We build sample-sequencing instruments, which public laboratories buy by tender. Racks and modules are still lifted into them by hand.
We need a free-standing three-axis linear gantry robot to do this lifting over each instrument.

1. Quantity: 200 robots a year.
2. Working strokes: 800 mm front to back, 670 mm across and 200 mm vertically. The payload is 20 kg, gripper included, with its centre up to 75 mm in front of the tool mounting face.
3. With that payload, at least 900 mm/s horizontally and 400 mm/s vertically, and 5 m/s² on every axis.
4. Return to a taught point within 0.05 mm at steady temperature.
5. Guides that last 5,000 km of horizontal travel, fully loaded at the edge of the stroke.
6. Through all its movement, without gripper, the robot stays within 1,400 mm width, 1,400 mm depth and 1,200 mm height. It weighs 90 kg at most.
7. The instrument, 750 mm wide and 400 mm high, rolls in from the front along the floor, wherever the axes stand. The floor takes M10 anchors.
8. The load must not fall when power is lost. An axis that overruns at full speed must be cushioned to a stop before metal meets metal, even if its drive has failed.
9. Use is indoors, dry, at 15 to 30 °C, with some falling dust.
10. Stops follow IEC 60204-1, category 1. We supply the cabinet with 220 V motor drives, the guard, the moving cable carriers and the gripper.
11. Our technicians grease the drives with the covers on, and change a motor with hand tools without realigning the axis.
12. We expect a general machine builder with turning, milling, sheet-metal work, welding, assembly and measuring. Its suppliers should cover castings, forgings, plastics, profiles, gears, coatings and motion parts.

## Design

**What the load asks**

I call front to back X, across Y and vertical Z. By my mass estimate, with the payload, X moves 48 kg, Y 32 kg and Z 22 kg. The hard case has the head at one end of Y. It then stands 335 mm off centre between X slides 990 mm apart, and one slide carries (495 + 335) / 990 = 84% of it. With half the beam, that slide moves about 35 kg.

**A beam on two driven sides**

A single X slide with a cantilevered beam would leave the front most open. At full reach the head would hang 830 mm out: 32 × 9.81 × 0.83 = 261 N m. On size 12 rails 68.6 mm apart that is 1.9 kN a block, and (3.72 / 1.9)³ × 50 km is under 400 km. So the beam rests on two X modules.

Driving only one of them would save a motor. But its guide blocks are 70 mm apart and the other side is 990 mm away, so 0.01 mm of yielding at the blocks becomes 0.14 mm there. Each X module gets its own screw and motor, and the controller keeps them in step.

The 990 mm is made up of 670 mm stroke, 140 mm of head, 102 mm of X module and 39 mm free at each side for overrun.

**A beam on edge, with a fixed Z body**

The Y module stands on edge, so its 135 mm width resists the weight and its carriage faces forward. An adapter plate, 140 x 240 x 20 mm, joins the Z body to that carriage, and the Z carriage does the moving. If the Z body moved instead, it would either rise from 1,063 to 1,263 mm, over the height limit, or dip from 433 to 233 mm above the floor, into the instrument.

**Legs that leave the front open**

A tie between the front legs would block the instrument, the head or the load it lifts. I leave the rear legs untied too; the sway this allows is still open. Each side is a frame of its own: two 80 x 40 mm slotted legs, 565 mm long, under a 1,000 x 100 x 15 mm aluminium plate. Steel plates would add 7.7 kg each and leave under 2 kg of the mass limit. Four ribbed brackets stiffen each leg's two ends. The foot plates leave 840 mm between them, and the floor completes the frame.

**Screws, motors and thrust**

A belt on a 40 mm pulley would need 35 × 5 × 0.02 = 3.5 N m, nearly three times a 400 W motor's rated torque, hence a reducer. Ten arcminutes of backlash there is 0.058 mm, more than the whole tolerance. Ball screws run directly from the motors.

All four motors are 400 W servos: 1.27 N m rated, 3.8 N m peak, 3,000 rpm. A 20 mm lead gives 1,000 mm/s on X and Y, where 16 mm would give only 800. A 10 mm lead gives Z 500 mm/s. Thrust is torque × 2π × 0.9 / lead.

| Axis | Needed at 5 m/s² | Rated | Peak |
|---|---|---|---|
| X, loaded side | (35 + 11) × 5 = 230 N | 359 N | 1,074 N |
| Y | (32 + 12) × 5 = 220 N | 359 N | 1,074 N |
| Z, upward | 22 × 14.8 + 17 × 5 = 411 N | 718 N | 2,149 N |

The second masses are the 20 mm screws' inertia, referred to the slide. The rest covers rotors and friction. The coupling is rated at 7.4 N m.

A matched pair of 7002 bearings fixes each screw at the motor end. A 6002 floats at the other: over 15 K the aluminium base outgrows the Y screw by 11.5 × 10⁻⁶ × 1,025 × 15 = 0.18 mm.

**Guides**

X has two size 12 miniature rails a side, and Y and Z two size 15 rails each. On the loaded X slide, pitching and weight put about 470 N on the worst block, against 3.72 kN. With roll and acceleration added I estimate 7,000 km, still to be tested.

**Overrun and falling**

The Z motor has a 1.3 N m brake. The load asks 22 × 9.81 × 0.01 / 2π = 0.34 N m of it.

Limit sensors trip 0.5 mm past each stroke. At 1,000 mm/s X carries about 40 J, and both drives at peak stop it in 40 / 2,148 = 18.6 mm. Its bumpers are met after 7 mm and their stroke ends at 20 mm.

With the drives dead, the bumpers must take everything. Four of 12 x 20 mm would hold 20 J on X, half of what it carries, and two would hold 10 J on Z, with nothing to spare on the way down. So all three axes have bumpers of 16 x 40 mm, which hold about 14 J each. Their seats need end blocks 30 mm thick. A longer X screw would whip sooner, so the floating bearing sits at the inner side of its end block and the screw stops short of the base's end. Y has its bumpers in stop blocks of their own, whose stroke ends 4 mm before the head would meet an X module.

**Two sections, many lengths**

At 200 robots a year the Y and Z bases use 318 m of one extrusion and the X bases 405 m of another, so dies suit them. The bases are 6063, as are the legs, brackets and covers. Rail seats, floor and inner flanks carry 0.4 mm of stock and are skimmed in one clamping, so that rails and bearing blocks share one reference.

Carriages and bearing blocks are cut from 6061 extrusions and bored. Adapter, beam plates, motor plates, motor mounts and end blocks are milled 6061. Foot plates, sensor flags and bearing retainers are laser cut. The end caps are moulded in ABS with 2.5 mm walls and 1° of draft.

Motors, couplings, rails, blocks, bearings, sensors and bumpers are bought. Ball screw ends and nut flanges are machined to order.

**Leads**

Sensor leads snap into grooves in each base's floor, run under the bearing block and leave at the motor end. Motor leads end in keyed plugs for the buyer's cable carriers.

**Assembly and service**

Each module is built alone: rails and sensors, bearing block, guide blocks and carriage, screw, end block, motor, cover. The ball screw is locked in its bearing before its nut is tightened, so the nut finds its own place in the carriage. Then come legs, support plates, X modules, beam and head. The right-hand feet are anchored last, after the beam has run from end to end and set the X modules parallel.

A nipple in each carriage's side feeds its nut. A motor comes off with four screws and one coupling clamp, and its pilot recentres the new one. The new encoder has its own zero, so the axis is then homed again. On Y and Z the end cap comes off first and the cover slides back. The Z carriage is propped, since its brake leaves with the motor.

**Check against the brief**

1. 200 a year: processes chosen for it; not costed.
2. Strokes and payload: met, 800 x 670 x 200 mm and 20 kg, which with its centre 75 mm out puts about 470 N on the worst X block, against 3,720 N.
3. Speed and acceleration: the motors suffice by calculation, 1,000 and 500 mm/s, with the thrusts above. Whether the long X and Y screws run without whipping at 3,000 rpm is to be tested. Their critical speed must first be worked out, over up to 860 mm between nut and bearing; if it is too low, 2,700 rpm still gives 900 mm/s.
4. 0.05 mm: to be tested. The encoders are on the motors, so warming screws shift taught points. The untied legs sway while the axes accelerate, and settling must be measured; if it is too slow, the stand needs deeper legs and a rear tie.
5. 5,000 km: estimated 7,000 km; to be tested.
6. Size: met, 1,272 mm wide, 1,256 mm deep with the head at the front (about 1,280 mm with the loose leads), and 1,063 mm high, within 1,400 x 1,400 x 1,200 mm. Mass: 73 kg estimated; to be weighed.
7. Instrument: met, 840 mm wide and 433 mm high for its 750 and 400 mm. The feet have 11 mm anchor holes.
8. Falling load: holding met, 1.3 against 0.34 N m; the drop while the brake closes is to be tested. Overrun with a dead drive: enough on each axis by estimate, though barely on X, and to be tested on all three. X has 4 × 14 = 56 J for 40 J, but it is close on the loaded side, which brings 40 × (35 + 11) / (48 + 2 × 11) = 26 J to two bumpers that hold 28 J. The maker's force curve must confirm that margin, or X needs larger bumpers. Y has 28 J for 24 J. Z has 28 J for 7 J, plus 22 × 9.81 × 0.019 = 4 J of falling on the way down.
9. Dust: to be tested. The X cover reaches just past the rails, but 3.5 mm slots beside it stay open for the carriage. On Y an 11 mm slot faces upward. If dust gets in, the slots need brush strips, which aren't in the model yet.
10. Category 1 stop: to be tested with the buyer's cabinet.
11. Greasing and motor change: met for the four drives. The guide blocks have no outside nipple and are greased with the cover slid out.
12. Making: met with the builder's turning, milling and laser cutting, and its suppliers' profiles, mouldings, coatings and motion parts.

One more open point: the Y base is an open section, and the overhanging head twists it. Taught points absorb this while the load stays the same, though the path across Y is not quite straight. How far a point shifts between a full and an empty gripper must be worked out from the section's torsional stiffness, then measured; beyond 0.05 mm, the base needs a closed section.

design.py (build123d, millimetres) builds the pieces and their assembly, and ends with product, the parts list, where each made piece names the folder of its shop programs. Its other words: bodies: what moves as one, the first standing still; joins: how the copies of a body hold; joints: a tree, each at 0 in the pose drawn; couples: gears, screws, belts and cables; cables: drawn only; order: each copy with the way it comes from, and how far; show: about six seconds of the product at work; carries: the load of its use; yearly: how many are made in a year; spec: the ratings, loads, sizes and flows of such a product; drives: what moves each axis; tools: tool points with their payload. Part 1 of 2:

FILE: design.py
"""Three-axis ball-screw gantry on four legs: strokes 800 x 670 x 200 mm, payload 20 kg.

Two 102 mm cover-plate modules form X; two 135 mm modules form Y and Z. All four share one drive train.
A module's pieces are drawn with x along it from the motor end, y across it and z from its base toward its cover.
"""

import math
from collections import defaultdict, namedtuple
from types import SimpleNamespace as Sizes

from build123d import *


# Stand
SPAN, LEG_PITCH = 990, 880  # between the X modules; between front and rear legs
FOOT = Sizes(width=150, length=180, thick=8, corner=2, anchor=11, anchor_x=64, anchor_y=75)
LEG = Sizes(width=80, depth=40, length=565, corner=2, slot_x=20, core=6.8, thread=21)
SLOT = Sizes(mouth=8.2, lip=4.5, depth=12.2)  # slot 8 of the 40 series
SLOT_BAR = Sizes(length=70, width=12, thick=6)
BRACKET = Sizes(width=80, root=40, tip=15, back=9.5, rib=7, middle_rib=10, fillet=5, thread=14, ends=[(-34, 6), (34, 6), (0, 28)])
LEG_BRACKET = Sizes(height=80, rows=(15, 40, 65))
SUPPORT = Sizes(length=1000, width=100, thick=15, corner=1, rows=(176, 401, 601, 826), dowels=(151, 851))  # holes under the X rails, from the base's motor end

# The two sizes of module
SMALL = Sizes(
    width=102, wall=2.5, wall_top=40, lip=44, lip_under=32, groove=(28.5, 33), floor=5.5, bench=25.5,
    seat=8, rail_y=34.3, axis=33, motor=-45, ports=[(47, 4.5), (47.5, 36)],
    cover_top=60, cover_flat=24, cover_edge=40.5, cover_drop=6, cover_y=33, cover_x=(15, 8), cover_line=0,
    carriage=100, deck=55, deck_edge=47.3, wing_under=41.5, wing_top=66, wing_in=42, wing_out=51, boss=(20.8, 20.6), boss_under=12.5, nest=6, grease=(46.8, 38),
    block_x=35, head_seat=28, wing_screw=5, wing_y=46.5, wing_x=(-35, 35), wing_dowel=4, side_x=25, side_z=58,
    block_half=43, keel=20.3, bridge=22, tunnel=6.8, nose=0, hold=4, hold_y=10, hold_x=(7, 23), hold_long=12, bumper=(30.5, 34.5), dowel=(35.5, 36),
    end_block=30, end_hold=(4.5, 22), cap_deep=10, cap_recess=(46, 20, 45), cap_strip=12,
)
LARGE = Sizes(
    width=135, wall=4, wall_top=50, lip=60.5, lip_under=41, lines=(19, 37), floor=6, bench=30,
    seat=20, rail_y=41, axis=35, motor=-6, ports=[(62.5, 5), (64, 45)],
    cover_top=70, cover_flat=33, cover_edge=53, cover_drop=7, cover_y=25, cover_x=(15, 10), cover_line=36.5,
    carriage=135, deck=59, deck_edge=59, wing_under=52, wing_top=75, wing_in=54.5, wing_out=67, boss=(22.6, 22.6), boss_under=13, nest=32, grease=(57, 60),
    block_x=39, head_seat=53, wing_screw=6, wing_y=61, wing_x=(-60, -35, 35, 60), wing_dowel=6,
    block_half=47, keel=29.5, bridge=33.5, tunnel=15, nose=26, nose_half=22, hold=5, hold_y=24.5, hold_x=(20, 44), hold_long=16, bumper=(34, 51.5), dowel=(35, 42),
    end_block=30, end_hold=(4.5, 17), cap_deep=8, cap_recess=(66, 22, 38), cap_strip=0,
)
COVER_THICK, COVER_GAP, SHOULDER_HIGH, DATUM_HIGH, SKIM = 2, 0.5, 2, 4, 0.4
PILOT = Sizes(play=0.04, waist=17.5, corner=5.5)  # an end block's foot slides in between the base's two benches
WINDOW = Sizes(d=12, deep=3.8)  # in the X base's lips, for the guide blocks' outer screws
MOUNT = Sizes(flange=6, screws=[(35.5, 27), (35.5, 45)])
FLUTES = Sizes(d=8, deep=3, foot=41, x=(8, 21, 34), end_x=(9,))  # in the flanks of the X bearing block and end block
CAP = Sizes(crown=1, fillet=0.7, wall=2.5, boss=1.6, seat=3.5, notch=7.2, recess=1.2, step=0.8, knockout=(34, 9), line=22, draft=1)
SMALL.cap_lift, LARGE.cap_lift = 0.9, 0.3  # the caps are gated on their lower edge; on X the vestige, 0.5 at most, stays above the base's underside

# Guides: size 12 miniature rails on X, low size 15 rails on Y and Z
SMALL.guide = Sizes(width=12, high=8, waist=10, pitch=25, screw=3, screw_long=10, sink=4.5, top=13, gap=3, block=27, length=45.4, steel=32.4, holes=20, thread=3.5)
LARGE.guide = Sizes(width=15, high=12.5, waist=11, pitch=60, screw=4, screw_long=14, sink=5.3, top=24, gap=4.5, block=34, length=56.8, steel=39.8, holes=26, thread=6)

# Drive train
MOTOR = Sizes(square=60, body=58, flange=6.5, pilot=50, pilot_high=3, circle=70, shaft=14, shaft_long=30, key=5, cap=20, plug_high=12, shield=20, plate=(53, 32, 32))  # 60 mm servo flange
COUPLING = Sizes(d=30, length=35, hub=11, spider=10, spider_bore=10, clamp=10.5, access=5, room=34)  # size 14 jaw coupling
COUPLING.start = MOTOR.shaft_long - COUPLING.hub  # each shaft ends flush with its hub, 13 from the other
BEARING = Sizes(bore=15, outside=32, width=9, inner=20.4, outer=21, shoulder=27, wall=3, nip=0.4)  # 7002 and 6002; the outer rings stand proud by nip
SCREW = Sizes(d=20, journal=30, thread=10, drive=12, drive_long=13, far=13, groove=14.3, press=0.01)
SCREW.shoulder = COUPLING.start + COUPLING.length - COUPLING.hub + SCREW.drive_long + SCREW.journal  # from the motor's face
SCREW.floating = 25  # from the end of the base to the floating bearing's shoulder, which keeps the long screws short
KEY = Sizes(width=4, length=10, shaft=2.5, hub=1.8)  # DIN 6885 A
NUT = Sizes(body=36, length=57, flange=58, thick=10, flat=20.2, circle=47, screw=4, sunk=15, seat=36.2, cored=35.5)  # DIN 69051 body and bolt circle
GREASE = Sizes(port=38, groove=4, way=5, thread=7.5, slope=8, proud=0.7)  # from a nipple in the carriage's side to a groove round the nut, port behind its flange
LOCK_NUT = Sizes(d=25, thick=8)
SPACER = Sizes(d=20, bore=15.05, thick=4, edge=0.3)
RETAINER = Sizes(square=40, thick=5, holes=14.5, corner=3)
DOWEL_PRESS = 0.02  # the hole that keeps a dowel is reamed so much smaller
DOWEL_SLOT = 1  # of each two dowels, one enters a slot that points at the other and is so much longer than wide

# End stops. A bumper is pressed into its seat, stands proud by its stroke, and bulges into the room round it.
BUMPER = Sizes(d=16, length=40, stroke=13, seat=15.5, held=4, room=20)
STOP = Sizes(length=40, hold_x=(7, 33), free=22)  # the stop blocks of Y: its carriage meets their bumpers so far past a limit

# Sensors. They slide in a slot of the floor, beside the screw, and their leads snap into grooves.
SENSOR = Sizes(width=8, high=4.8, tab=3, front=5, back=20, hole=12, lane=-16.5, lead=3, lead_high=2.4, over=0.5, home=45)
SENSOR_SLOT = Sizes(mouth=3.4, lip=1.5, wide=6, depth=3.6)
SENSOR_NUT = Sizes(square=5.5, thick=1.8)  # DIN 562 M3
SENSOR_PLUG = Sizes(wide=9, thick=5, length=14, pitch=11, under=4)
GROOVE = Sizes(mouth=2.6, wide=3.2, depth=3.4, lanes=(-5, 0, 5))
LEAD_WAY = Sizes(wide=16, length=26, top=12.5, swerve=26, dive=18)  # under the bearing block, and out through the floor or the motor mount
FLAG = Sizes(length=70, width=40, thick=1.2, corner=2, middle=14, hole_x=(-12, 16), hole_y=15)  # steel, 1 over the sensors; longer than any overrun, and on X it screens the nut's flange and screws from them

# Axes: "at" is the carriage's middle as drawn, "ends" its two limits, both from the motor end of the base
X = Sizes(name="X", size=SMALL, length=1012, rail=967, rail_from=30, lead=20, motor=128, at=119, ends=(111.5, 911.5))
Y = Sizes(name="Y", size=LARGE, length=1130, rail=1050, rail_from=77, lead=20, motor=128, at=537, ends=(230, 900))
Z = Sizes(name="Z", size=LARGE, length=458, rail=385, rail_from=52, lead=10, motor=158, at=304.5, ends=(141, 341))

# Between the modules
X_REAR, Z_TOP = 505, 899  # motor ends of the X and Z bases
BEAM_PLATE = Sizes(square=135, thick=12, corner=2, side_y=45)
BEAM_BRACKET = Sizes(height=125, rows=(LARGE.width / 2 - LARGE.rail_y, LARGE.width / 2 + LARGE.rail_y))
ADAPTER = Sizes(width=140, length=240, thick=20, corner=2, sink=10, rows=(-108, -85, 85, 108), dowel_x=16.5, dowels=(-96, 96))

LEG_TOP = FOOT.thick + LEG.length
X_BASE = LEG_TOP + SUPPORT.thick
BEAM_Y, BEAM_SEAT = X_REAR - X.at, X_BASE + SMALL.wing_top
BEAM_Z = BEAM_SEAT + BEAM_PLATE.thick + LARGE.width / 2
HEAD_X, ADAPTER_Y = Y.at - Y.length / 2, BEAM_Y - LARGE.wing_top

# Metric screws: pitch, clearance hole, counterbore, cap head, key
Metric = namedtuple("Metric", "pitch clear counterbore head key")
M = {3: Metric(0.5, 3.4, 6, 5.5, 2.5), 4: Metric(0.7, 4.5, 8, 7, 3), 5: Metric(0.8, 5.5, 9.5, 8.5, 4), 6: Metric(1, 6.6, 11, 10, 5), 8: Metric(1.25, 9, 14, 13, 6)}
COUNTERSINK, RUN_OUT = 2.24, 2  # ISO 10642 head, in diameters; pitches drilled under a blind thread
LEAD_IN = {"reamed": 0.3, "slotted": 0.3, "bored": 0.5}
EDGE, STOCK_EDGE = 0.3, 0.5  # edge breaks: between milled faces, and on bar or profile as it comes

UP, DOWN, ALONG, BACK, ACROSS, TOWARD = (0, 0, 1), (0, 0, -1), (1, 0, 0), (-1, 0, 0), (0, 1, 0), (0, -1, 0)
ABOVE, BELOW = (Align.CENTER, Align.CENTER, Align.MIN), (Align.CENTER, Align.CENTER, Align.MAX)
SIDES = (-1, 1)


# ---------------------------------------------------------------- outlines


def whole(half, middle=(), left=None):
    """A closed outline from its right half, its middle, and its left half if that differs. A corner is (u, v) or (u, v, radius)."""
    return [*half, *middle, *[(-u, *rest) for u, *rest in reversed(left or half)]]


def oblong(width, length, corner):
    return whole([(width / 2, -length / 2, corner), (width / 2, length / 2, corner)])


def rounded(corners):
    """The face inside an outline, with its corners' radii."""
    with BuildSketch() as face:
        Polygon(*[corner[:2] for corner in corners], align=None)
        for radius in sorted({corner[2] for corner in corners if len(corner) > 2}):
            spots = [corner[:2] for corner in corners if tuple(corner[2:]) == (radius,)]
            fillet([v for v in face.vertices() if any(math.dist((v.X, v.Y), spot) < 1e-4 for spot in spots)], radius)
    return face.sketch


def t_slot(half, straight, floor):
    """Slot 8 as (across, depth): the cavity is 2 x half wide to the depth straight, and 2 x floor at the bottom."""
    side = [(SLOT.mouth / 2, 0, 0.5), (SLOT.mouth / 2, SLOT.lip, 0.4), (half, SLOT.lip, 0.4), (half, straight, 1), (floor, SLOT.depth, 1)]
    return [(-u, *rest) for u, *rest in side] + side[::-1]


def leg_outline():
    x, y, slot = LEG.width / 2, LEG.depth / 2, t_slot(10, 6.5, 5)
    return whole([*[(LEG.slot_x + u, d - y, r) for u, d, r in slot], (x, -y, LEG.corner), *[(x - d, u, r) for u, d, r in slot],
                  (x, y, LEG.corner), *[(LEG.slot_x - u, y - d, r) for u, d, r in slot]])


LEG_VOIDS = [
    whole([(7, -17, 1), (7, -11.5, 2), (12.5, -5, 2), (12.5, 5, 2), (7, 11.5, 2), (7, 17, 1)]),
    *[[(a * 35 + u, b * 15 + v, r) for u, v, r in oblong(4.5, 4.5, 1)] for a in SIDES for b in SIDES],
]


def bracket_outline():
    b, side = BRACKET, BRACKET.width / 2
    return whole([(side, 0, 0.5), (side, b.root), (side - b.rib, b.root), (side - b.rib, b.back, b.fillet), (b.middle_rib / 2, b.back, b.fillet), (b.middle_rib / 2, b.root)])


def rail_seat(s, stock):
    """The rail's pad and its shoulder, from outside in."""
    inner, outer = s.rail_y - s.guide.width / 2, s.rail_y + s.guide.width / 2
    return [(outer + 0.5, s.seat - 0.5), (outer + 0.5, s.seat + stock), (inner + stock, s.seat + stock), (inner + stock, s.seat + SHOULDER_HIGH)]


def floor_outline(s, stock):
    """The floor, from right to left: three snap grooves for the leads, and the sensors' slot."""
    g, t, top = GROOVE, SENSOR_SLOT, s.floor + stock
    groove = [(g.mouth / 2, top), (g.mouth / 2, s.floor - 0.6), (g.wide / 2, s.floor - 1.2), (g.wide / 2, s.floor - g.depth, SENSOR.lead / 2)]
    slot = [(t.mouth / 2, top), (t.mouth / 2, s.floor - t.lip), (t.wide / 2, s.floor - t.lip, 0.2), (t.wide / 2, s.floor - t.depth, 0.4)]
    return [(y + u, *rest) for y, half in [*[(y, groove) for y in g.lanes[::-1]], (SENSOR.lane, slot)] for u, *rest in whole(half)]


def base_outline(s, stock=0):
    """The floor and the benches' flanks, which locate the blocks, are skimmed with the rail seats."""
    side, inside = s.width / 2, s.width / 2 - s.wall
    bench = [*rail_seat(s, stock), (s.bench - stock, s.seat + SHOULDER_HIGH), (s.bench - stock, s.floor + stock)]
    if s is SMALL:
        low, high = s.groove
        return whole([(side, 0, 1), (side, low), (side - 0.5, low + 0.5), (side - 0.5, high - 0.5), (side, high), (side, s.wall_top, 1.5),
                      (s.lip, s.wall_top, 0.5), (s.lip, s.lip_under, 0.5), (inside, s.lip_under, 0.5), (inside, s.seat - 0.5, 1), *bench], floor_outline(s, stock))
    lines = [corner for z in s.lines for corner in ((side, z - 0.6), (side - 0.5, z), (side, z + 0.6))]
    return whole([*[(s.rail_y + u, d, r) for u, d, r in t_slot(7.25, 9.5, 4.75)], (side, 0, 1.5), *lines, (side, s.wall_top, 2),
                  (s.lip, s.wall_top, 0.5), (s.lip, s.lip_under, 1), (inside, s.lip_under - 3, 2), (inside, s.seat - 0.5, 2), *bench], floor_outline(s, stock))


def base_voids(s):
    chamber = [(52, 4, 1), (58, 4, 1), (58, 8, 1), (63.5, 11, 1), (63.5, 15.5, 1), (52, 15.5, 1)]
    return [] if s is SMALL else [[(a * u, v, r) for u, v, r in chamber[::a]] for a in SIDES]


def cover_height(s, y):
    return s.cover_top - max(y - s.cover_flat, 0) * s.cover_drop / (s.cover_edge - s.cover_flat)


def cover_outline(s):
    edge = cover_height(s, s.cover_edge)
    line = [(s.cover_line + u, cover_height(s, s.cover_line + u) - deep) for u, deep in ((0.6, 0), (0, 0.3), (-0.6, 0))] if s.cover_line else []
    return whole([(s.cover_flat, s.cover_top - COVER_THICK), (s.cover_edge, edge - COVER_THICK, 0.5), (s.cover_edge, edge, 0.5), *line, (s.cover_flat, s.cover_top, 3)])


def block_top(s):
    return [(s.block_half, cover_height(s, s.block_half) - COVER_THICK, 1), (s.cover_flat, s.cover_top - COVER_THICK)]


def bearing_block_outline(s, stock=0):
    """It stands on the floor, bridges the sensor leads and the rails, and carries the cover. The X guide blocks pass beside its keel."""
    foot = s.floor - stock
    return whole([(s.tunnel, LEAD_WAY.top, 2), (s.tunnel, foot), (s.keel - 1 - stock, foot), (s.keel, s.floor + 1), (s.keel, s.bridge, 0.5), (s.block_half, s.bridge, 1), *block_top(s)])


def end_block_outline(s):
    """Its foot is the pilot. The X guide blocks pass beside its waist."""
    foot, ridge, over = s.bench - PILOT.play / 2, s.seat + SHOULDER_HIGH, s.bridge + 1
    waist = [(foot, ridge, 0.5), (PILOT.waist, ridge, PILOT.corner), (PILOT.waist, over, PILOT.corner)] if s is SMALL else [(foot, over, PILOT.corner)]
    return whole([(foot, s.floor, 1), *waist, (s.block_half, over, 1), *block_top(s)])


def datum(s):
    """The carriage's shoulder for the left row of guide blocks; the right row finds its own place."""
    return s.rail_y - s.guide.block / 2


def carriage_outline(s, stock=0):
    """Nut boss, block seats, and the two wings that pass out beside the cover."""
    seat, side, top = s.seat + s.guide.top, s.wing_out, s.wing_top + stock
    wing = [(side, s.wing_under, 1), (side, top), (s.wing_in, top)]
    if s is SMALL:
        neck, valley = s.lip - 1.5, cover_height(s, s.cover_edge) - COVER_THICK - 3
        upper = [(s.deck_edge, s.head_seat), (neck, s.head_seat), (neck, s.wing_under, 1), *wing, (s.wing_in, valley, 1), (s.wing_in - 3, valley, 2), (s.cover_flat - 2, s.deck, 5)]
    else:
        upper = [(s.deck_edge, s.wing_under, 1), *wing, (s.wing_in, s.deck, 1)]

    def half(boss, shoulder):
        step = [(boss + stock, seat - DATUM_HIGH - stock), (shoulder + stock, seat - DATUM_HIGH - stock)] if shoulder > boss + 0.01 else []
        return [(boss - 0.5, s.boss_under), (boss + stock, s.boss_under + 0.5 + stock), *step, (shoulder + stock, seat - stock), (s.deck_edge, seat - stock), *upper]

    left, right = s.boss
    return whole(half(right, right), left=half(left, datum(s)))


def end_outline(s):
    """Outline of the caps and motor plates, which close the whole section."""
    side, edge = s.width / 2, cover_height(s, s.cover_edge)
    return whole([(side, s.cap_lift, 1.5), (side, s.wall_top - 1, 3), (s.cover_edge + 1.5, edge + 2, 3), (s.cover_flat, s.cover_top + CAP.crown, 20)])


def mount_outline():
    s, side = SMALL, SMALL.width / 2
    return whole([(side, 0, 1.5), (side, s.wall_top, 3), (s.cover_edge + 2, s.cover_top - 1, 3), (MOTOR.square / 2, s.axis + MOTOR.square / 2, 3)])


def neck_outline():
    return [(u, SMALL.axis + v, r) for u, v, r in oblong(MOTOR.square, MOTOR.square, 3)]


# ---------------------------------------------------------------- hole patterns

# d is the screw's size where the kind is clear, tapped, counterbored or countersunk; spots are the mouths; way leads into the piece;
# edge is the break on a counterbore that lies open; along is a slot's direction.
Holes = namedtuple("Holes", "kind d spots way depth sink through edge along", defaults=(0, False, 0, None))


def bores(h):
    """Diameter and depth of each step of a hole."""
    if h.kind == "tapped":
        return [(h.d, h.depth)] + [(h.d - M[h.d].pitch, h.depth + RUN_OUT * M[h.d].pitch)] * (not h.through)
    if h.kind == "reamed":
        return [(h.d, h.depth)] + [(round(h.d) - 0.2, h.depth + 1)] * (not h.through)
    if h.kind == "counterbored":
        return [(M[h.d].clear, h.depth), (M[h.d].counterbore, h.sink)]
    return [(M[h.d].clear if h.kind in ("clear", "countersunk") else h.d, h.depth)]


def dowel_slot(h):
    """The room of a dowel's slot with its lead-in, along x and under z = 0."""
    lead_in = LEAD_IN[h.kind]
    with BuildPart() as room:
        with BuildSketch():
            SlotCenterToCenter(DOWEL_SLOT, h.d)
        extrude(amount=-h.depth)
        with BuildSketch():
            SlotCenterToCenter(DOWEL_SLOT, h.d + 2 * lead_in)
        extrude(amount=-2 * lead_in, taper=45)
    return room.part


def drill(*patterns):
    """Cuts hole patterns in the piece that is being built."""
    for h in patterns:
        if h.kind == "slotted":
            room = dowel_slot(h)
            with Locations(*[Plane(spot, x_dir=h.along, z_dir=-Vector(h.way)) for spot in h.spots]):
                add(room, mode=Mode.SUBTRACT)
            continue
        with Locations(*[Plane(spot, z_dir=-Vector(h.way)) for spot in h.spots]):
            for d, depth in bores(h):
                Cylinder(d / 2, depth, align=BELOW, mode=Mode.SUBTRACT)
            if h.kind == "countersunk":
                Cone(h.d / 2, COUNTERSINK * h.d / 2, (COUNTERSINK - 1) * h.d / 2, align=BELOW, mode=Mode.SUBTRACT)
            if h.kind in LEAD_IN:
                Cone(h.d / 2 - 0.1, h.d / 2 + LEAD_IN[h.kind], LEAD_IN[h.kind] + 0.1, align=BELOW, mode=Mode.SUBTRACT)
            if h.edge:
                Cone(M[h.d].counterbore / 2 - 0.1, M[h.d].counterbore / 2 + h.edge, h.edge + 0.1, align=BELOW, mode=Mode.SUBTRACT)


def through(kind, d, spots, way, depth, sink=0, edge=0):
    return Holes(kind, d, spots, way, depth, sink, True, edge)


def hole_and_slot(name, h):
    """What two dowels enter: a reamed hole, which places the piece, and a slot of the same width, which only keeps it from turning."""
    hole, slot = h.spots
    return {name + " hole": h._replace(spots=[hole]), name + " slot": h._replace(kind="slotted", spots=[slot], along=tuple((Vector(slot) - Vector(hole)).normalized()))}


def pairs(x, spots):
    """Mouths on a face across a module, mirrored about its middle."""
    return [(x, a * y, z) for y, z in spots for a in SIDES]


def square(x, s, half):
    """Four mouths about the screw's axis."""
    return pairs(x, [(half, s.axis - half), (half, s.axis + half)])


def rows(xs, y, z):
    return [(x, a * y, z) for a in SIDES for x in xs[::a]]


def on_circle(d):
    return d / 2 * math.cos(math.radians(45))


def bearing_face(s):
    return s.motor + SCREW.shoulder


def block_face(s):
    return bearing_face(s) - BEARING.nip


def flange_seat(s):
    return s.carriage / 2 - NUT.sunk


def block_screws(s):
    return sorted(a * s.block_x + b * s.guide.holes / 2 for a in SIDES for b in SIDES)


def stop_frames():
    """Y's two stop blocks, each with its bumpers toward the carriage."""
    reach = LARGE.carriage / 2 + STOP.free + BUMPER.stroke + STOP.length
    return [Pos(Y.ends[0] - reach, 0, 0), Pos(Y.ends[1] + reach, 0, 0) * Rot(0, 0, 180)]


def rail_holes(a):
    pitch = a.size.guide.pitch
    count = int((a.rail - a.size.guide.width) // pitch) + 1
    return [a.rail_from + a.rail / 2 + (k - (count - 1) / 2) * pitch for k in range(count)]


def sensor_spots(a):
    """Near limit, home and far limit. The flag's leading edge trips them."""
    near, far = (limit + FLAG.middle + b * FLAG.length / 2 for limit, b in zip(a.ends, SIDES))
    return [(x, SENSOR.lane, a.size.floor) for x in (near - SENSOR.over, near + SENSOR.home, far + SENSOR.over)]


def leg_screws(z, y=0):
    """Where a plate is screwed to a leg's cores, and to its two brackets."""
    return [(a * LEG.slot_x, y, z) for a in SIDES], [(u, y + b * (LEG.depth / 2 + v), z) for b in SIDES for u, v in BRACKET.ends]


def foot_holes():
    cores, brackets = leg_screws(0)
    return {"anchors": through("drilled", FOOT.anchor, [(a * FOOT.anchor_x, b * FOOT.anchor_y, 0) for a in SIDES for b in SIDES], UP, FOOT.thick),
            "leg": through("countersunk", 8, cores, UP, FOOT.thick),
            "brackets": through("countersunk", 6, brackets, UP, FOOT.thick)}


def leg_holes():
    return {"foot": Holes("tapped", 8, leg_screws(0)[0], UP, LEG.thread), "top": Holes("tapped", 8, leg_screws(LEG.length)[0], DOWN, LEG.thread)}


def bracket_holes(b):
    return {"back": through("clear", 6, [(a * LEG.slot_x, BRACKET.back, z) for a in SIDES for z in b.rows], TOWARD, BRACKET.back),
            "end": Holes("tapped", 6, [(u, v, 0) for u, v in BRACKET.ends], UP, BRACKET.thread)}


def slot_bar_holes():
    return {"bracket": through("tapped", 6, [(z - LEG_BRACKET.height / 2, 0, 0) for z in LEG_BRACKET.rows], DOWN, SLOT_BAR.thick)}


def support_holes():
    (front, front_brackets), (rear, rear_brackets) = [leg_screws(SUPPORT.thick, b * LEG_PITCH / 2) for b in SIDES]
    return {"legs": through("counterbored", 8, front + rear, DOWN, SUPPORT.thick, 8.5),
            "brackets": through("counterbored", 6, front_brackets + rear_brackets, DOWN, SUPPORT.thick, 7),
            "dowels": through("reamed", 6 - DOWEL_PRESS, [(SMALL.rail_y, X_REAR - x, SUPPORT.thick) for x in SUPPORT.dowels], DOWN, SUPPORT.thick),
            "module": through("counterbored", 5, [(a * SMALL.rail_y, X_REAR - x, 0) for x in SUPPORT.rows for a in SIDES], UP, SUPPORT.thick, 6.5, EDGE)}


def base_holes(a):
    s = a.size
    holes = {"rails": through("tapped", s.guide.screw, rows(rail_holes(a), s.rail_y, s.seat), DOWN, s.seat - (SLOT.depth if s is LARGE else 0)),
             "bearing block": through("countersunk", s.hold, rows(s.hold_x, s.hold_y, 0), UP, s.floor),
             **hole_and_slot("dowel", through("reamed", 4, rows([sum(s.hold_x) / 2], s.hold_y, s.floor), DOWN, s.floor)),
             "end block": through("countersunk", s.hold, rows([a.length - s.end_block + x for x in s.end_hold], s.hold_y, 0), UP, s.floor),
             "cap": Holes("tapped", 3, pairs(a.length, s.ports), BACK, 8)}
    if a is X:
        holes["support"] = through("tapped", 5, rows(SUPPORT.rows, s.rail_y, 0), UP, s.seat)
        holes |= hole_and_slot("support dowel", through("reamed", 6, [(x, s.rail_y, 0) for x in SUPPORT.dowels], UP, s.seat))
    else:
        holes["motor plate"] = Holes("tapped", 3, pairs(0, s.ports), ALONG, 8)
    if a is Y:
        holes["stop blocks"] = through("countersunk", s.hold, rows(sorted((stop * Pos(x, 0, 0)).position.X for stop in stop_frames() for x in STOP.hold_x), s.hold_y, 0), UP, s.floor)
    if a is Z:
        holes |= hole_and_slot("adapter dowel", through("reamed", 6, [(Z_TOP - BEAM_Z - y, ADAPTER.dowel_x, 0) for y in ADAPTER.dowels], UP, s.floor))
    return holes


def cover_screws(s, xs, tapped):
    """Square to the cover, left and right: through it, or tapped in the block under it."""
    slope = math.atan2(s.cover_drop, s.cover_edge - s.cover_flat) if s.cover_y > s.cover_flat else 0
    holes = {}
    for name, a in zip(("cover left", "cover right"), SIDES):
        way, thick = Vector(0, -a * math.sin(slope), -math.cos(slope)), COVER_THICK * math.cos(slope)
        spots = [tuple(Vector(x, a * s.cover_y, cover_height(s, s.cover_y)) + way * thick * tapped) for x in xs]
        holes[name] = Holes("tapped", 3, spots, tuple(way), 7.5) if tapped else through("clear", 3, spots, tuple(way), thick)
    return holes


def cover_holes(a):
    near, far = a.size.cover_x
    return cover_screws(a.size, (near, a.length - far), False)


def access_hole(s, hub, top):
    """For the key of one of the coupling's two clamp screws."""
    x = s.motor + COUPLING.start + (COUPLING.hub / 2, COUPLING.length - COUPLING.hub / 2)[hub]
    return through("drilled", COUPLING.access, [(x, COUPLING.clamp, top)], DOWN, top - s.axis - COUPLING.clamp + 1)


def bumper_holes(s, b, x, way):
    mouths, depth = pairs(x, [s.bumper]), b.length - b.stroke
    return {"bumpers": Holes("flat", b.seat, mouths, way, depth), "room to bulge": Holes("flat", b.room, mouths, way, depth - b.held)}


def foot_screws(s, xs):
    return Holes("tapped", s.hold, rows(xs, s.hold_y, s.floor), UP, s.hold_long - s.floor + 1.5)


def flutes(xs):
    s, top = SMALL, SMALL.cover_top - COVER_THICK
    return Holes("flat", FLUTES.d, rows(xs, s.block_half - FLUTES.deep + FLUTES.d / 2, top), DOWN, top - FLUTES.foot)


def bearing_block_holes(s):
    face, top, seat = block_face(s), s.cover_top - COVER_THICK, 2 * BEARING.width - BEARING.nip
    holes = {"seat": Holes("bored", BEARING.outside, [(face, 0, s.axis)], BACK, seat),
             "retainer": Holes("tapped", 4, square(face, s, RETAINER.holes), BACK, 8.5),
             **bumper_holes(s, BUMPER, face - s.nose, BACK),
             "room": Holes("flat", COUPLING.room, [(0, 0, s.axis)], ALONG, face - seat - BEARING.wall),
             "plate dowels": Holes("reamed", 4 - DOWEL_PRESS, pairs(0, [s.dowel]), ALONG, 7.5),
             "base": foot_screws(s, s.hold_x),
             "base dowels": Holes("reamed", 4 - DOWEL_PRESS, rows([sum(s.hold_x) / 2], s.hold_y, s.floor), UP, 7.5),
             "screw clamp": access_hole(s, 1, top), **cover_screws(s, s.cover_x[:1], True)}
    if s is SMALL:
        holes["mount"] = Holes("tapped", 4, pairs(0, MOUNT.screws), ALONG, 9.5)  # short of the bumpers' seats
        holes["flutes"] = flutes(FLUTES.x)
    else:
        holes["motor"] = Holes("tapped", 5, square(0, s, on_circle(MOTOR.circle)), ALONG, 9)
        holes["motor clamp"] = access_hole(s, 0, top)
    return holes


def end_block_holes(s):
    return {"seat": through("bored", BEARING.outside, [(0, 0, s.axis)], ALONG, s.end_block), **bumper_holes(s, BUMPER, 0, ALONG),
            "base": foot_screws(s, s.end_hold), **cover_screws(s, [s.end_block - s.cover_x[1]], True), **({"flutes": flutes(FLUTES.end_x)} if s is SMALL else {})}


def stop_block_holes():
    return {**bumper_holes(LARGE, BUMPER, STOP.length, BACK), "base": foot_screws(LARGE, STOP.hold_x)}


def flag_holes():
    return through("clear", 3, [(x, FLAG.hole_y, 0) for x in FLAG.hole_x], UP, FLAG.thick)


def carriage_holes(s):
    g, seat, (high, deep) = s.guide, flange_seat(s), s.grease
    heads = [spot for b in SIDES for spot in rows(block_screws(s), s.rail_y + b * g.holes / 2, s.wing_top)]
    inward = Vector(ACROSS).rotate(Axis.X, -GREASE.slope)
    nipple = [tuple(Vector(seat - GREASE.port, -s.wing_out, high) - inward * GREASE.proud)]
    holes = {"wings": Holes("tapped", s.wing_screw, rows(s.wing_x, s.wing_y, s.wing_top), DOWN, 12),
             **hole_and_slot("dowel", Holes("reamed", s.wing_dowel, rows([0], s.wing_y, s.wing_top), DOWN, 10)),  # H7: the dowels are pressed into what is bolted on
             "blocks": through("counterbored", g.screw, heads, DOWN, s.wing_top - s.seat - g.top, s.wing_top - s.head_seat),
             "nut": Holes("bored", NUT.seat, [(seat, 0, s.axis)], BACK, NUT.length - NUT.thick + 1),
             "flange": Holes("tapped", NUT.screw, square(seat, s, on_circle(NUT.circle)), BACK, 11.5),
             "flag": Holes("tapped", 3, [(x, y, s.boss_under) for x, y, _ in flag_holes().spots], UP, 5.6),
             "grease way": through("drilled", GREASE.way, nipple, tuple(inward), deep + GREASE.proud),
             "nipple": Holes("tapped", 6, nipple, tuple(inward), GREASE.thread)}
    if s is SMALL:
        for name, a in zip(("left side", "right side"), SIDES):  # they end in the counterbores
            holes[name] = through("tapped", 3, [(b * s.side_x, a * s.wing_out, s.side_z) for b in SIDES], (0, -a, 0), 4.5)
    return holes


def mount_holes():
    s = SMALL
    return {"room": through("flat", COUPLING.room, [(s.motor, 0, s.axis)], ALONG, -s.motor),
            "pilot": Holes("bored", MOTOR.pilot, [(s.motor, 0, s.axis)], ALONG, MOTOR.pilot_high + 0.5),
            "motor": Holes("tapped", 5, square(s.motor, s, on_circle(MOTOR.circle)), ALONG, 11),
            "block": through("clear", 4, pairs(-MOUNT.flange, MOUNT.screws), ALONG, MOUNT.flange),
            **hole_and_slot("dowel", through("reamed", 4, pairs(0, [s.dowel]), BACK, MOUNT.flange)),
            "motor clamp": access_hole(s, 0, s.axis + MOTOR.square / 2)}


def motor_plate_holes():
    s, thick = LARGE, -LARGE.motor
    return {"pilot": through("bored", MOTOR.pilot, [(s.motor, 0, s.axis)], ALONG, thick),
            "motor": through("clear", 5, square(s.motor, s, on_circle(MOTOR.circle)), ALONG, thick),
            "base": through("clear", 3, pairs(s.motor, s.ports), ALONG, thick),
            **hole_and_slot("dowel", through("reamed", 4, pairs(s.motor, [s.dowel]), ALONG, thick))}


def cap_holes(s):
    return {"base": through("clear", 3, pairs(CAP.seat, s.ports), BACK, CAP.seat)}


def retainer_holes():
    return {"block": through("countersunk", 4, [(a * RETAINER.holes, b * RETAINER.holes, RETAINER.thick) for a in SIDES for b in SIDES], DOWN, RETAINER.thick)}


def beam_plate_holes():
    s, thick = SMALL, BEAM_PLATE.thick
    holes = {"carriage": through("counterbored", s.wing_screw, [(a * s.wing_y, y, thick) for a in SIDES for y in s.wing_x], DOWN, thick, 5.5),
             "dowels": through("reamed", s.wing_dowel - DOWEL_PRESS, [(a * s.wing_y, 0, 0) for a in SIDES], UP, thick),
             "bracket": through("counterbored", 6, [(u, v, 0) for u, v in BRACKET.ends], UP, thick, 6.5)}
    for name, a in zip(("left side", "right side"), SIDES):
        holes[name] = Holes("tapped", 5, [(a * BEAM_PLATE.square / 2, b * BEAM_PLATE.side_y, thick / 2) for b in SIDES], (-a, 0, 0), 10)
    return holes


def adapter_holes():
    s, thick = LARGE, ADAPTER.thick
    return {"carriage": through("counterbored", s.wing_screw, rows(s.wing_x, s.wing_y, thick), DOWN, thick, ADAPTER.sink),
            "dowels": through("reamed", s.wing_dowel - DOWEL_PRESS, rows([0], s.wing_y, 0), UP, thick),
            "module dowels": through("reamed", 6 - DOWEL_PRESS, [(ADAPTER.dowel_x, y, thick) for y in ADAPTER.dowels], DOWN, thick),
            "module": through("counterbored", 6, [(a * s.rail_y, y, 0) for a in SIDES for y in ADAPTER.rows], UP, thick, ADAPTER.sink, EDGE)}


# ---------------------------------------------------------------- the stand


def make_foot_plate():
    with BuildPart() as foot:
        with BuildSketch():
            RectangleRounded(FOOT.width, FOOT.length, FOOT.corner)
        extrude(amount=FOOT.thick)
        drill(*foot_holes().values())
    return foot.part


def make_leg():
    with BuildPart() as leg:
        with BuildSketch():
            add(rounded(leg_outline()))
            for void in LEG_VOIDS:
                add(rounded(void), mode=Mode.SUBTRACT)
            with GridLocations(2 * LEG.slot_x, 1, 2, 1):
                Circle(LEG.core / 2, mode=Mode.SUBTRACT)
        extrude(amount=LEG.length)
        drill(*leg_holes().values())
    return leg.part


def bracket(b):
    with BuildPart() as ribbed:
        with BuildSketch():
            add(rounded(bracket_outline()))
        extrude(amount=b.height)
        with BuildSketch(Plane.YZ):  # the ribs taper away from the plate
            Polygon((BRACKET.root, 0), (BRACKET.root, b.height), (BRACKET.tip, b.height), align=None)
        extrude(amount=BRACKET.width, both=True, mode=Mode.SUBTRACT)
        drill(*bracket_holes(b).values())
    return ribbed.part


def make_leg_bracket():
    return bracket(LEG_BRACKET)


def make_slot_bar():
    with BuildPart() as bar:
        Box(SLOT_BAR.length, SLOT_BAR.width, SLOT_BAR.thick, align=BELOW)
        drill(*slot_bar_holes().values())
    return bar.part


def make_support_plate():
    with BuildPart() as plate:
        with BuildSketch():
            RectangleRounded(SUPPORT.width, SUPPORT.length, SUPPORT.corner)
        extrude(amount=SUPPORT.thick)
        chamfer(plate.edges().filter_by(Plane.XY), STOCK_EDGE)
        drill(*support_holes().values())
    return plate.part


# ---------------------------------------------------------------- the modules


def base(a):
    with BuildPart() as profile:
        with BuildSketch(Plane.YZ):
            add(rounded(base_outline(a.size)))
            for void in base_voids(a.size):
                add(rounded(void), mode=Mode.SUBTRACT)
        extrude(amount=a.length)
        if a is X:  # under the carriage's wings
            with BuildSketch(Plane.XY.offset(SMALL.lip_under - 0.5)):
                with Locations(*[(a.at, b * (SMALL.lip + WINDOW.deep - WINDOW.d / 2)) for b in SIDES]):
                    SlotCenterToCenter(2 * block_screws(SMALL)[-1], WINDOW.d)
            extrude(amount=SMALL.wall_top, mode=Mode.SUBTRACT)
        else:  # the sensor leads leave through the floor
            with BuildSketch():
                SlotOverall(2 * LEAD_WAY.length, LEAD_WAY.wide)
            extrude(amount=a.size.floor, mode=Mode.SUBTRACT)
            with BuildSketch():  # the underside lies open: its edges are broken round the notch and at both ends
                SlotOverall(2 * (LEAD_WAY.length + STOCK_EDGE), LEAD_WAY.wide + 2 * STOCK_EDGE)
            extrude(amount=2 * STOCK_EDGE, taper=45, mode=Mode.SUBTRACT)
            with BuildSketch(Plane.XZ):
                with Locations((0, 0), (a.length, 0)):
                    RegularPolygon(STOCK_EDGE, 4)
            extrude(amount=a.size.width, both=True, mode=Mode.SUBTRACT)
        drill(*base_holes(a).values())
    return profile.part


def cover(a):
    with BuildPart() as plate:
        with BuildSketch(Plane.YZ.offset(COVER_GAP)):
            add(rounded(cover_outline(a.size)))
        extrude(amount=a.length - 2 * COVER_GAP)
        drill(*cover_holes(a).values())
    return plate.part


def block_profile(s, length):
    with BuildPart() as profile:
        with BuildSketch(Plane.YZ):
            add(rounded(bearing_block_outline(s)))
            with Locations((0, s.axis)):
                Circle(BEARING.shoulder / 2, mode=Mode.SUBTRACT)
        extrude(amount=length)
    return profile.part


def bearing_block(s):
    with BuildPart() as housing:
        add(block_profile(s, block_face(s)))
        if s.nose:  # the end that holds the bearings enters the carriage
            with Locations(*[(block_face(s) - s.nose / 2, a * (s.nose_half + s.block_half / 2), 0) for a in SIDES]):
                Box(s.nose, s.block_half, s.cover_top, align=ABOVE, mode=Mode.SUBTRACT)
        drill(*bearing_block_holes(s).values())
    return housing.part


def make_stop_block():
    with BuildPart() as stop:
        add(block_profile(LARGE, STOP.length))
        drill(*stop_block_holes().values())
    return stop.part


def end_block(s):
    with BuildPart() as housing:
        with BuildSketch(Plane.YZ):
            add(rounded(end_block_outline(s)))
        extrude(amount=s.end_block)
        drill(*end_block_holes(s).values())
    return housing.part


def carriage(s):
    left, right = s.boss
    with BuildPart() as slide:
        with BuildSketch(Plane.YZ):
            add(rounded(carriage_outline(s)))
            with Locations((0, s.axis)):
                Circle(NUT.cored / 2, mode=Mode.SUBTRACT)
        extrude(amount=s.carriage / 2, both=True)
        for a, deep in zip(SIDES, (s.nest, NUT.sunk)):  # notches for the fixed bearing's housing and for the nut's flange
            with Locations((a * (s.carriage - deep) / 2, (right - left) / 2, 0)):
                Box(deep, left + right, s.wing_top, align=ABOVE, mode=Mode.SUBTRACT)
        drill(*carriage_holes(s).values())
    return slide.part


def make_sensor_flag():
    with BuildPart() as flag:
        with BuildSketch():
            with Locations((FLAG.middle, 0)):
                RectangleRounded(FLAG.length, FLAG.width, FLAG.corner)
        extrude(amount=FLAG.thick)
        drill(flag_holes())
    return flag.part


def cap_notches(s, wall=0):
    """The notches for a cap's screw heads, or with a wall, the bosses round them."""
    (low_y, low_z), (high_y, high_z) = s.ports
    r = CAP.notch / 2 + wall
    with BuildSketch() as notches:
        with Locations(*[(a * (low_y + r), low_z - r) for a in SIDES]):
            RectangleRounded(4 * r, 4 * r, r)
        with Locations(*[(a * (high_y + r), high_z) for a in SIDES]):
            SlotOverall(4 * r, 2 * r)
    return notches.sketch


def cap_hollow(s):
    """The room inside a cap; its floor follows the panel in the face."""
    wide, high, middle = s.cap_recess
    floor = s.cap_deep - CAP.wall - (CAP.step if s.cap_strip else 0)
    with BuildPart() as room:
        with BuildSketch(Plane.YZ):
            add(rounded(end_outline(s)))
            offset(amount=-CAP.wall)
            add(cap_notches(s, CAP.boss), mode=Mode.SUBTRACT)
            offset(amount=-1.2)  # in and out again, which rounds the corners
            offset(amount=1.2)
        extrude(amount=floor, taper=CAP.draft)
        fillet(room.faces().sort_by(Axis.X)[-1].edges(), CAP.fillet)
        with BuildSketch(Plane.YZ.offset(floor - CAP.recess)):
            with Locations((0, middle - 1)):
                RectangleRounded(wide + 3, high + 2, 2)
        extrude(amount=CAP.recess, mode=Mode.SUBTRACT)
    return room.part


def end_cap(s):
    wide, high, middle = s.cap_recess
    face = s.cap_deep - (CAP.step if s.cap_strip else 0)
    with BuildPart() as cap:
        with BuildSketch(Plane.YZ):
            add(rounded(end_outline(s)))
        extrude(amount=s.cap_deep, taper=CAP.draft)
        if s.cap_strip:  # the strip along the bottom stands proud, and has the outline of a knock-out for a lead
            with BuildSketch(Plane.YZ.offset(face)):
                with Locations((0, s.cap_strip + s.cover_top / 2)):
                    Rectangle(2 * s.width, s.cover_top)
            extrude(amount=CAP.step, mode=Mode.SUBTRACT)
            with BuildSketch(Plane.YZ.offset(s.cap_deep)):
                RectangleRounded(CAP.knockout[0] + 1, 2 * CAP.knockout[1] + 1, 3)
                RectangleRounded(CAP.knockout[0] - 1, 2 * CAP.knockout[1] - 1, 2, mode=Mode.SUBTRACT)
            extrude(amount=-0.7, mode=Mode.SUBTRACT)
            with BuildSketch(Plane.XZ):  # a fine line across the face
                Polygon((face, CAP.line - 0.6), (face, CAP.line + 0.6), (face - 0.3, CAP.line), align=None)
            extrude(amount=s.width, both=True, mode=Mode.SUBTRACT)
        with BuildSketch(Plane.YZ.offset(face)):  # panel for the badge
            with Locations((0, middle)):
                RectangleRounded(wide, high, 1)
        extrude(amount=-CAP.recess, mode=Mode.SUBTRACT)
        fillet(cap.edges(Select.LAST).group_by(Axis.X)[0], CAP.fillet)
        with BuildSketch(Plane.YZ.offset(CAP.seat)):
            add(cap_notches(s))
        extrude(amount=s.cap_deep, taper=-CAP.draft, mode=Mode.SUBTRACT)
        add(cap_hollow(s), mode=Mode.SUBTRACT)
        drill(*cap_holes(s).values())
    return cap.part


def make_x_base():
    return base(X)


def make_y_base():
    return base(Y)


def make_z_base():
    return base(Z)


def make_x_cover():
    return cover(X)


def make_y_cover():
    return cover(Y)


def make_z_cover():
    return cover(Z)


def make_small_bearing_block():
    return bearing_block(SMALL)


def make_large_bearing_block():
    return bearing_block(LARGE)


def make_small_end_block():
    return end_block(SMALL)


def make_large_end_block():
    return end_block(LARGE)


def make_small_carriage():
    return carriage(SMALL)


def make_large_carriage():
    return carriage(LARGE)


def make_small_end_cap():
    return end_cap(SMALL)


def make_large_end_cap():
    return end_cap(LARGE)


def make_motor_mount():
    with BuildPart() as mount:
        with BuildSketch(Plane.YZ):
            add(rounded(mount_outline()))
        extrude(amount=-MOUNT.flange)
        with BuildSketch(Plane.YZ):
            add(rounded(neck_outline()))
        extrude(amount=SMALL.motor)
        with BuildSketch():  # the sensor leads leave under the neck
            SlotOverall(2 * (LEAD_WAY.length + MOUNT.flange), LEAD_WAY.wide)
        extrude(amount=LEAD_WAY.top, mode=Mode.SUBTRACT)
        drill(*mount_holes().values())
    return mount.part


def make_motor_plate():
    with BuildPart() as plate:
        with BuildSketch(Plane.YZ):
            add(rounded(end_outline(LARGE)))
        extrude(amount=LARGE.motor)
        drill(*motor_plate_holes().values())
    return plate.part


def make_bearing_retainer():
    with BuildPart() as retainer:
        with BuildSketch():
            RectangleRounded(RETAINER.square, RETAINER.square, RETAINER.corner)
            Circle(BEARING.shoulder / 2, mode=Mode.SUBTRACT)
        extrude(amount=RETAINER.thick)
        drill(*retainer_holes().values())
    return retainer.part


def ring(outside, bore, width, edge=0.3):
    with BuildPart() as turned:
        with BuildSketch():
            Circle(outside / 2)
            Circle(bore / 2, mode=Mode.SUBTRACT)
        extrude(amount=width)
        chamfer(turned.edges().filter_by(GeomType.CIRCLE), edge)
    return turned.part


def make_spacer_ring():
    return ring(SPACER.d, SPACER.bore, SPACER.thick, SPACER.edge)


# ---------------------------------------------------------------- between the modules


def make_beam_plate():
    with BuildPart() as plate:
        with BuildSketch():
            RectangleRounded(BEAM_PLATE.square, BEAM_PLATE.square, BEAM_PLATE.corner)
        extrude(amount=BEAM_PLATE.thick)
        drill(*beam_plate_holes().values())
    return plate.part


def make_beam_bracket():
    return bracket(BEAM_BRACKET)


def make_z_adapter():
    with BuildPart() as plate:
        with BuildSketch():
            RectangleRounded(ADAPTER.width, ADAPTER.length, ADAPTER.corner)
        extrude(amount=ADAPTER.thick)
        chamfer(plate.edges().filter_by(Plane.XY), EDGE)
        drill(*adapter_holes().values())
    return plate.part


# ---------------------------------------------------------------- bought parts


def rail_section(g, play):
    side, waist, high = g.width / 2 + play, g.waist / 2 + play, g.high
    return whole([(side, -play), (side, 0.45 * high), (waist, 0.58 * high), (waist, 0.68 * high), (side, 0.8 * high), (side, 0.95 * high + play), (side - 0.05 * high, high + play)])


def rail_bores(a):
    g = a.size.guide
    return through("counterbored", g.screw, [(x - a.rail_from, 0, g.high) for x in rail_holes(a)], DOWN, g.high, g.sink)


def make_rail(a):
    with BuildPart() as rail:
        with BuildSketch(Plane.YZ):
            add(rounded(rail_section(a.size.guide, 0)))
        extrude(amount=a.rail)
        chamfer([edge for end in rail.faces().filter_by(Axis.X) for edge in end.edges()], 0.3)  # lead-in for the blocks
        drill(rail_bores(a))
    return rail.part


def guide_block_holes(g):
    return Holes("flat", g.screw, rows([-g.holes / 2, g.holes / 2], g.holes / 2, g.top), DOWN, g.thread)


def make_guide_block(g):
    with BuildPart() as runner:
        with Locations((0, 0, g.gap)):
            Box(g.steel, g.block, g.top - g.gap, align=ABOVE)
            Box(g.length, g.block - 1, g.top - g.gap - 0.6, align=ABOVE)  # ball returns and wipers
        with BuildSketch(Plane.YZ):
            add(rounded(rail_section(g, 0.05)))
        extrude(amount=g.length, both=True, mode=Mode.SUBTRACT)
        drill(guide_block_holes(g))
    return runner.part


def thread_length(a):
    return a.length - SCREW.floating - bearing_face(a.size)


def make_ball_screw(a):
    """Along z, with the fixed bearing's shoulder at 0."""
    long = thread_length(a)
    with BuildPart() as screw:
        Cylinder(SCREW.d / 2, long, align=ABOVE)
        Cylinder(BEARING.bore / 2, SCREW.journal, align=BELOW)
        Cylinder(SCREW.drive / 2, SCREW.journal + SCREW.drive_long, align=BELOW)
        with Locations((0, 0, long)):  # k5, for the floating bearing
            Cylinder((BEARING.bore + SCREW.press) / 2, SCREW.far, align=ABOVE)
        rims = screw.edges().filter_by(GeomType.CIRCLE).group_by(Axis.Z)
        chamfer([level.sort_by(SortBy.RADIUS)[-1] for level in rims], 0.5)
        with BuildSketch(Plane.XY.offset(long + BEARING.width)):  # DIN 471 groove
            Circle(SCREW.d / 2)
            Circle(SCREW.groove / 2, mode=Mode.SUBTRACT)
        extrude(amount=1.1, mode=Mode.SUBTRACT)
        with BuildSketch(Plane.XZ.offset(KEY.shaft - SCREW.drive / 2)):  # DIN 6885 keyway
            with Locations((0, -SCREW.journal - SCREW.drive_long / 2)):
                SlotOverall(KEY.length, KEY.width, rotation=90)
        extrude(amount=-KEY.shaft, mode=Mode.SUBTRACT)
    return screw.part


def nut_holes():
    half = on_circle(NUT.circle)
    return through("clear", NUT.screw, [(NUT.thick, a * half, b * half) for a in SIDES for b in SIDES], BACK, NUT.thick)


def make_ball_nut():
    """Along x, with the flange's seating face at 0. It is ordered with four flats, four M4 clearance holes, and a grease groove round its body."""
    with BuildPart() as nut:
        with BuildSketch(Plane.YZ):
            Circle(NUT.flange / 2)
            RectangleRounded(2 * NUT.flat, 2 * NUT.flat, 2, mode=Mode.INTERSECT)
        extrude(amount=NUT.thick)
        with BuildSketch(Plane.YZ):
            Circle(NUT.body / 2 - 0.01)
        extrude(amount=NUT.thick - NUT.length)
        chamfer(nut.edges().group_by(Axis.X)[0], 0.8)
        with BuildSketch(Plane.YZ.offset(-GREASE.port)):
            Circle(NUT.body / 2)
            Circle(NUT.body / 2 - 1, mode=Mode.SUBTRACT)
        extrude(amount=GREASE.groove / 2, both=True, mode=Mode.SUBTRACT)
        mouth = [(NUT.thick, 0, 0)]
        drill(through("drilled", SCREW.d + 0.1, mouth, BACK, NUT.length), Holes("flat", SCREW.d + 9, mouth, BACK, 1), nut_holes(),
              through("drilled", 3, [(-GREASE.port, -NUT.body / 2, 0)], ACROSS, NUT.body / 2))
    return nut.part


def make_inner_ring():  # balls and cage are left out
    return ring(BEARING.inner, BEARING.bore, BEARING.width)


def make_outer_ring():
    return ring(BEARING.outside, BEARING.outer, BEARING.width)


def make_lock_nut():
    with BuildPart() as nut:
        add(ring(LOCK_NUT.d, BEARING.bore, LOCK_NUT.thick, 0.5))
        with PolarLocations(LOCK_NUT.d / 2, 4):
            Box(4, 4, LOCK_NUT.thick, align=ABOVE, mode=Mode.SUBTRACT)
    return nut.part


def make_circlip():  # DIN 471 15 x 1
    inner = SCREW.groove / 2
    with BuildPart() as clip:
        with BuildSketch():
            with Locations((0, 0.44)):
                Circle(inner + 1.76)
            with Locations((0, -inner)):
                Rectangle(10, 7.2)
            Circle(inner + 3.6, mode=Mode.INTERSECT)
            Circle(inner, mode=Mode.SUBTRACT)
            with Locations((0, -inner)):
                Rectangle(3.3, 8, mode=Mode.SUBTRACT)
            with Locations(*[(a * 3.35, -8.4) for a in SIDES]):
                Circle(0.85, mode=Mode.SUBTRACT)
        extrude(amount=1)
    return clip.part


def make_coupling():
    """Along z from the motor's end: two slit hubs with a clamp screw each, and the spider between them."""
    c = COUPLING
    clear = (c.length - c.spider) / 2  # from each end to the spider
    with BuildPart() as coupling:
        Cylinder(c.d / 2, c.length, align=ABOVE)
        with PolarLocations(c.d / 2, 6):  # the spider's arms stand back between the jaws
            with Locations((0, 0, c.length / 2)):
                Box(2, 4, c.spider, mode=Mode.SUBTRACT)
        Cylinder(c.spider_bore / 2, c.length, align=ABOVE, mode=Mode.SUBTRACT)
        for z, bore, key, deep in ((0, MOTOR.shaft, MOTOR.key, 2.3), (c.length - clear, SCREW.drive, KEY.width, KEY.hub)):
            with BuildSketch(Plane.XY.offset(z)):
                Circle(bore / 2)
                with Locations((0, bore / 2)):  # DIN 6885 keyway
                    Rectangle(key, 2 * deep)
            extrude(amount=clear, mode=Mode.SUBTRACT)
        with Locations(*[(c.d / 4 + 2, 0, z) for z in (0, c.length - c.hub)]):
            Box(c.d / 2, 1.2, c.hub, align=ABOVE, mode=Mode.SUBTRACT)
        with Locations(*[Plane((c.clamp, 5, z), z_dir=ACROSS) for z in (c.hub / 2, c.length - c.hub / 2)]):
            Cylinder(3.2, c.d / 2, align=ABOVE, mode=Mode.SUBTRACT)
            Cylinder(1.5, 10, align=BELOW)
            Cylinder(2.75, 3, align=ABOVE)
    return coupling.part


def make_key():
    with BuildPart() as key:
        with BuildSketch():
            SlotOverall(KEY.length, KEY.width)
        extrude(amount=KEY.width)
        chamfer(key.edges().filter_by(Plane.XY), 0.2)
    return key.part


def motor_holes():
    half = on_circle(MOTOR.circle)
    return through("clear", 5, [(-MOTOR.flange, a * half, b * half) for a in SIDES for b in SIDES], ALONG, MOTOR.flange)

def connectors(length):
    """From and to along the motor, and width, of its power and encoder connectors."""
    return (-108, -56, 22) if length == Z.motor else (-96, -62, 22), (4 - length, MOTOR.cap - length, 18)


def make_motor_case(length):
    """Along x, with the flange's face at 0: stator, end shields, encoder cap and connectors."""
    half = on_circle(MOTOR.circle)
    with BuildPart() as case:
        with BuildSketch(Plane.YZ):
            RectangleRounded(MOTOR.square, MOTOR.square, 3)
        extrude(amount=-MOTOR.flange)
        with BuildSketch(Plane.YZ) as body:  # the corners are fluted for the flange screws
            Rectangle(MOTOR.body, MOTOR.body)
            with GridLocations(2 * half + 8, 2 * half + 8, 2, 2):
                RectangleRounded(18, 18, 5, mode=Mode.SUBTRACT)
        extrude(amount=MOTOR.cap - length)
        with BuildSketch(Plane.YZ) as rear:
            Rectangle(MOTOR.body - 1, MOTOR.body - 1)
            chamfer(rear.vertices(), 13.5)
        extrude(amount=-length)
        chamfer(case.edges().group_by(Axis.X)[0], 2)
        with BuildSketch(Plane.YZ):
            Circle(MOTOR.pilot / 2 - 0.01)
        extrude(amount=MOTOR.pilot_high)
        chamfer(case.edges().group_by(Axis.X)[-1], 0.5)
        for start, end, wide in connectors(length):
            with BuildSketch(Plane.XY.offset(MOTOR.body / 2 - 1)):
                with Locations(((start + end) / 2, 0)):
                    RectangleRounded(end - start, wide, 2)
            extrude(amount=MOTOR.plug_high + 1)
            chamfer(case.faces(Select.LAST).sort_by(Axis.Z)[-1].edges(), 1)
        (start, end, wide), (first, last, narrow) = connectors(length)
        flank, lid = MOTOR.body / 2, MOTOR.body / 2 + MOTOR.plug_high
        with BuildSketch(Plane.YZ.offset(-MOTOR.shield)):  # seam between the front shield and the stator
            Rectangle(MOTOR.square, MOTOR.square)
            Rectangle(MOTOR.body - 0.8, MOTOR.body - 0.8, mode=Mode.SUBTRACT)
        extrude(amount=0.6, mode=Mode.SUBTRACT)
        long, high, behind = MOTOR.plate
        with BuildSketch(Plane.XZ.offset(-flank)):  # rating plate
            with Locations((behind + long / 2 - length, 0)):
                RectangleRounded(long, high, 1)
        extrude(amount=-0.3)
        with Locations(((start + end) / 2 + 2, 0, lid)):  # the power connector's seam and latch
            Box(0.8, wide, 1, mode=Mode.SUBTRACT)
        with BuildSketch(Plane.XY.offset(lid)):
            with Locations((start + 3, 0)):
                Rectangle(4, wide - 2)
            with Locations((start + 6, 0)):
                Rectangle(6, wide / 3)
        extrude(amount=0.8)
        screws = rows([start + 9, end - 8], wide / 2 - 4, lid) + rows([(first + last) / 2], narrow / 2 - 4, lid)
        drill(Holes("flat", 4, screws, DOWN, 1.5), motor_holes(), Holes("flat", MOTOR.shaft + 0.1, [(MOTOR.pilot_high, 0, 0)], BACK, length - 10), Holes("flat", 29, [(-19, 0, 0)], BACK, 52))
        with Locations(*screws):
            with Locations((0, 0, -1.5)):
                Cylinder(1.6, 1.2, align=ABOVE)
        if length == Z.motor:  # the brake housing's two set screws
            drill(Holes("flat", 3, [(behind - 2 - length, -16, flank)], DOWN, 1), Holes("flat", 3, [(behind - 4 - length, flank, 16)], TOWARD, 1))
    return case.part


def make_motor_rotor(length):
    """Along z, with the flange's face at 0: keyed shaft and magnet drum."""
    with BuildPart() as rotor:
        Cylinder(MOTOR.shaft / 2, MOTOR.shaft_long, align=ABOVE)
        chamfer(rotor.edges().group_by(Axis.Z)[-1], 0.5)
        Cylinder(MOTOR.shaft / 2, length - 14, align=BELOW)
        with Locations((0, 0, -20)):
            Cylinder(14, 50, align=BELOW)
        with BuildSketch(Plane.XZ):
            with Locations((0, MOTOR.shaft_long - 12)):
                SlotOverall(20, MOTOR.key, rotation=90)
        extrude(amount=-MOTOR.shaft / 2 - 2)
    return rotor.part


def make_plug(long, columns, lines):
    """Along z from the lead's entry: boot, keyed housing with its latch, and a grid of contacts."""
    pitch = 4.2
    wide, thick = columns * pitch + 2.5, lines * pitch + 2.5
    with BuildPart() as plug:
        Cone(4, thick / 2 - 1, long / 4, align=ABOVE)
        with BuildSketch(Plane.XY.offset(long / 4)):
            RectangleRounded(wide, thick, 1)
        extrude(amount=3 * long / 4)
        with Locations((0, 0, long / 2)):
            Box(wide + 5, thick / 2, long / 4)
        with Locations((0, thick / 2, 3 * long / 4)):
            Box(4, 4, long / 3)
        with Locations((0, 0, long)):
            with GridLocations(pitch, pitch, columns, lines):
                Box(3.2, 3.2, 8, align=BELOW, mode=Mode.SUBTRACT)
    return plug.part


def sensor_hole():
    return through("clear", 3, [(-SENSOR.hole, 0, SENSOR.tab)], DOWN, SENSOR.tab)


def make_sensor():
    with BuildPart() as sensor:
        with Locations(((SENSOR.front - SENSOR.back) / 2, 0, 0)):
            Box(SENSOR.front + SENSOR.back, SENSOR.width, SENSOR.tab, align=ABOVE)
        Box(2 * SENSOR.front, SENSOR.width, SENSOR.high, align=ABOVE)
        drill(sensor_hole())
    return sensor.part


def make_sensor_nut():
    with BuildPart() as nut:
        Box(SENSOR_NUT.square, SENSOR_NUT.square, SENSOR_NUT.thick, align=BELOW)
        Hole(1.5)
    return nut.part
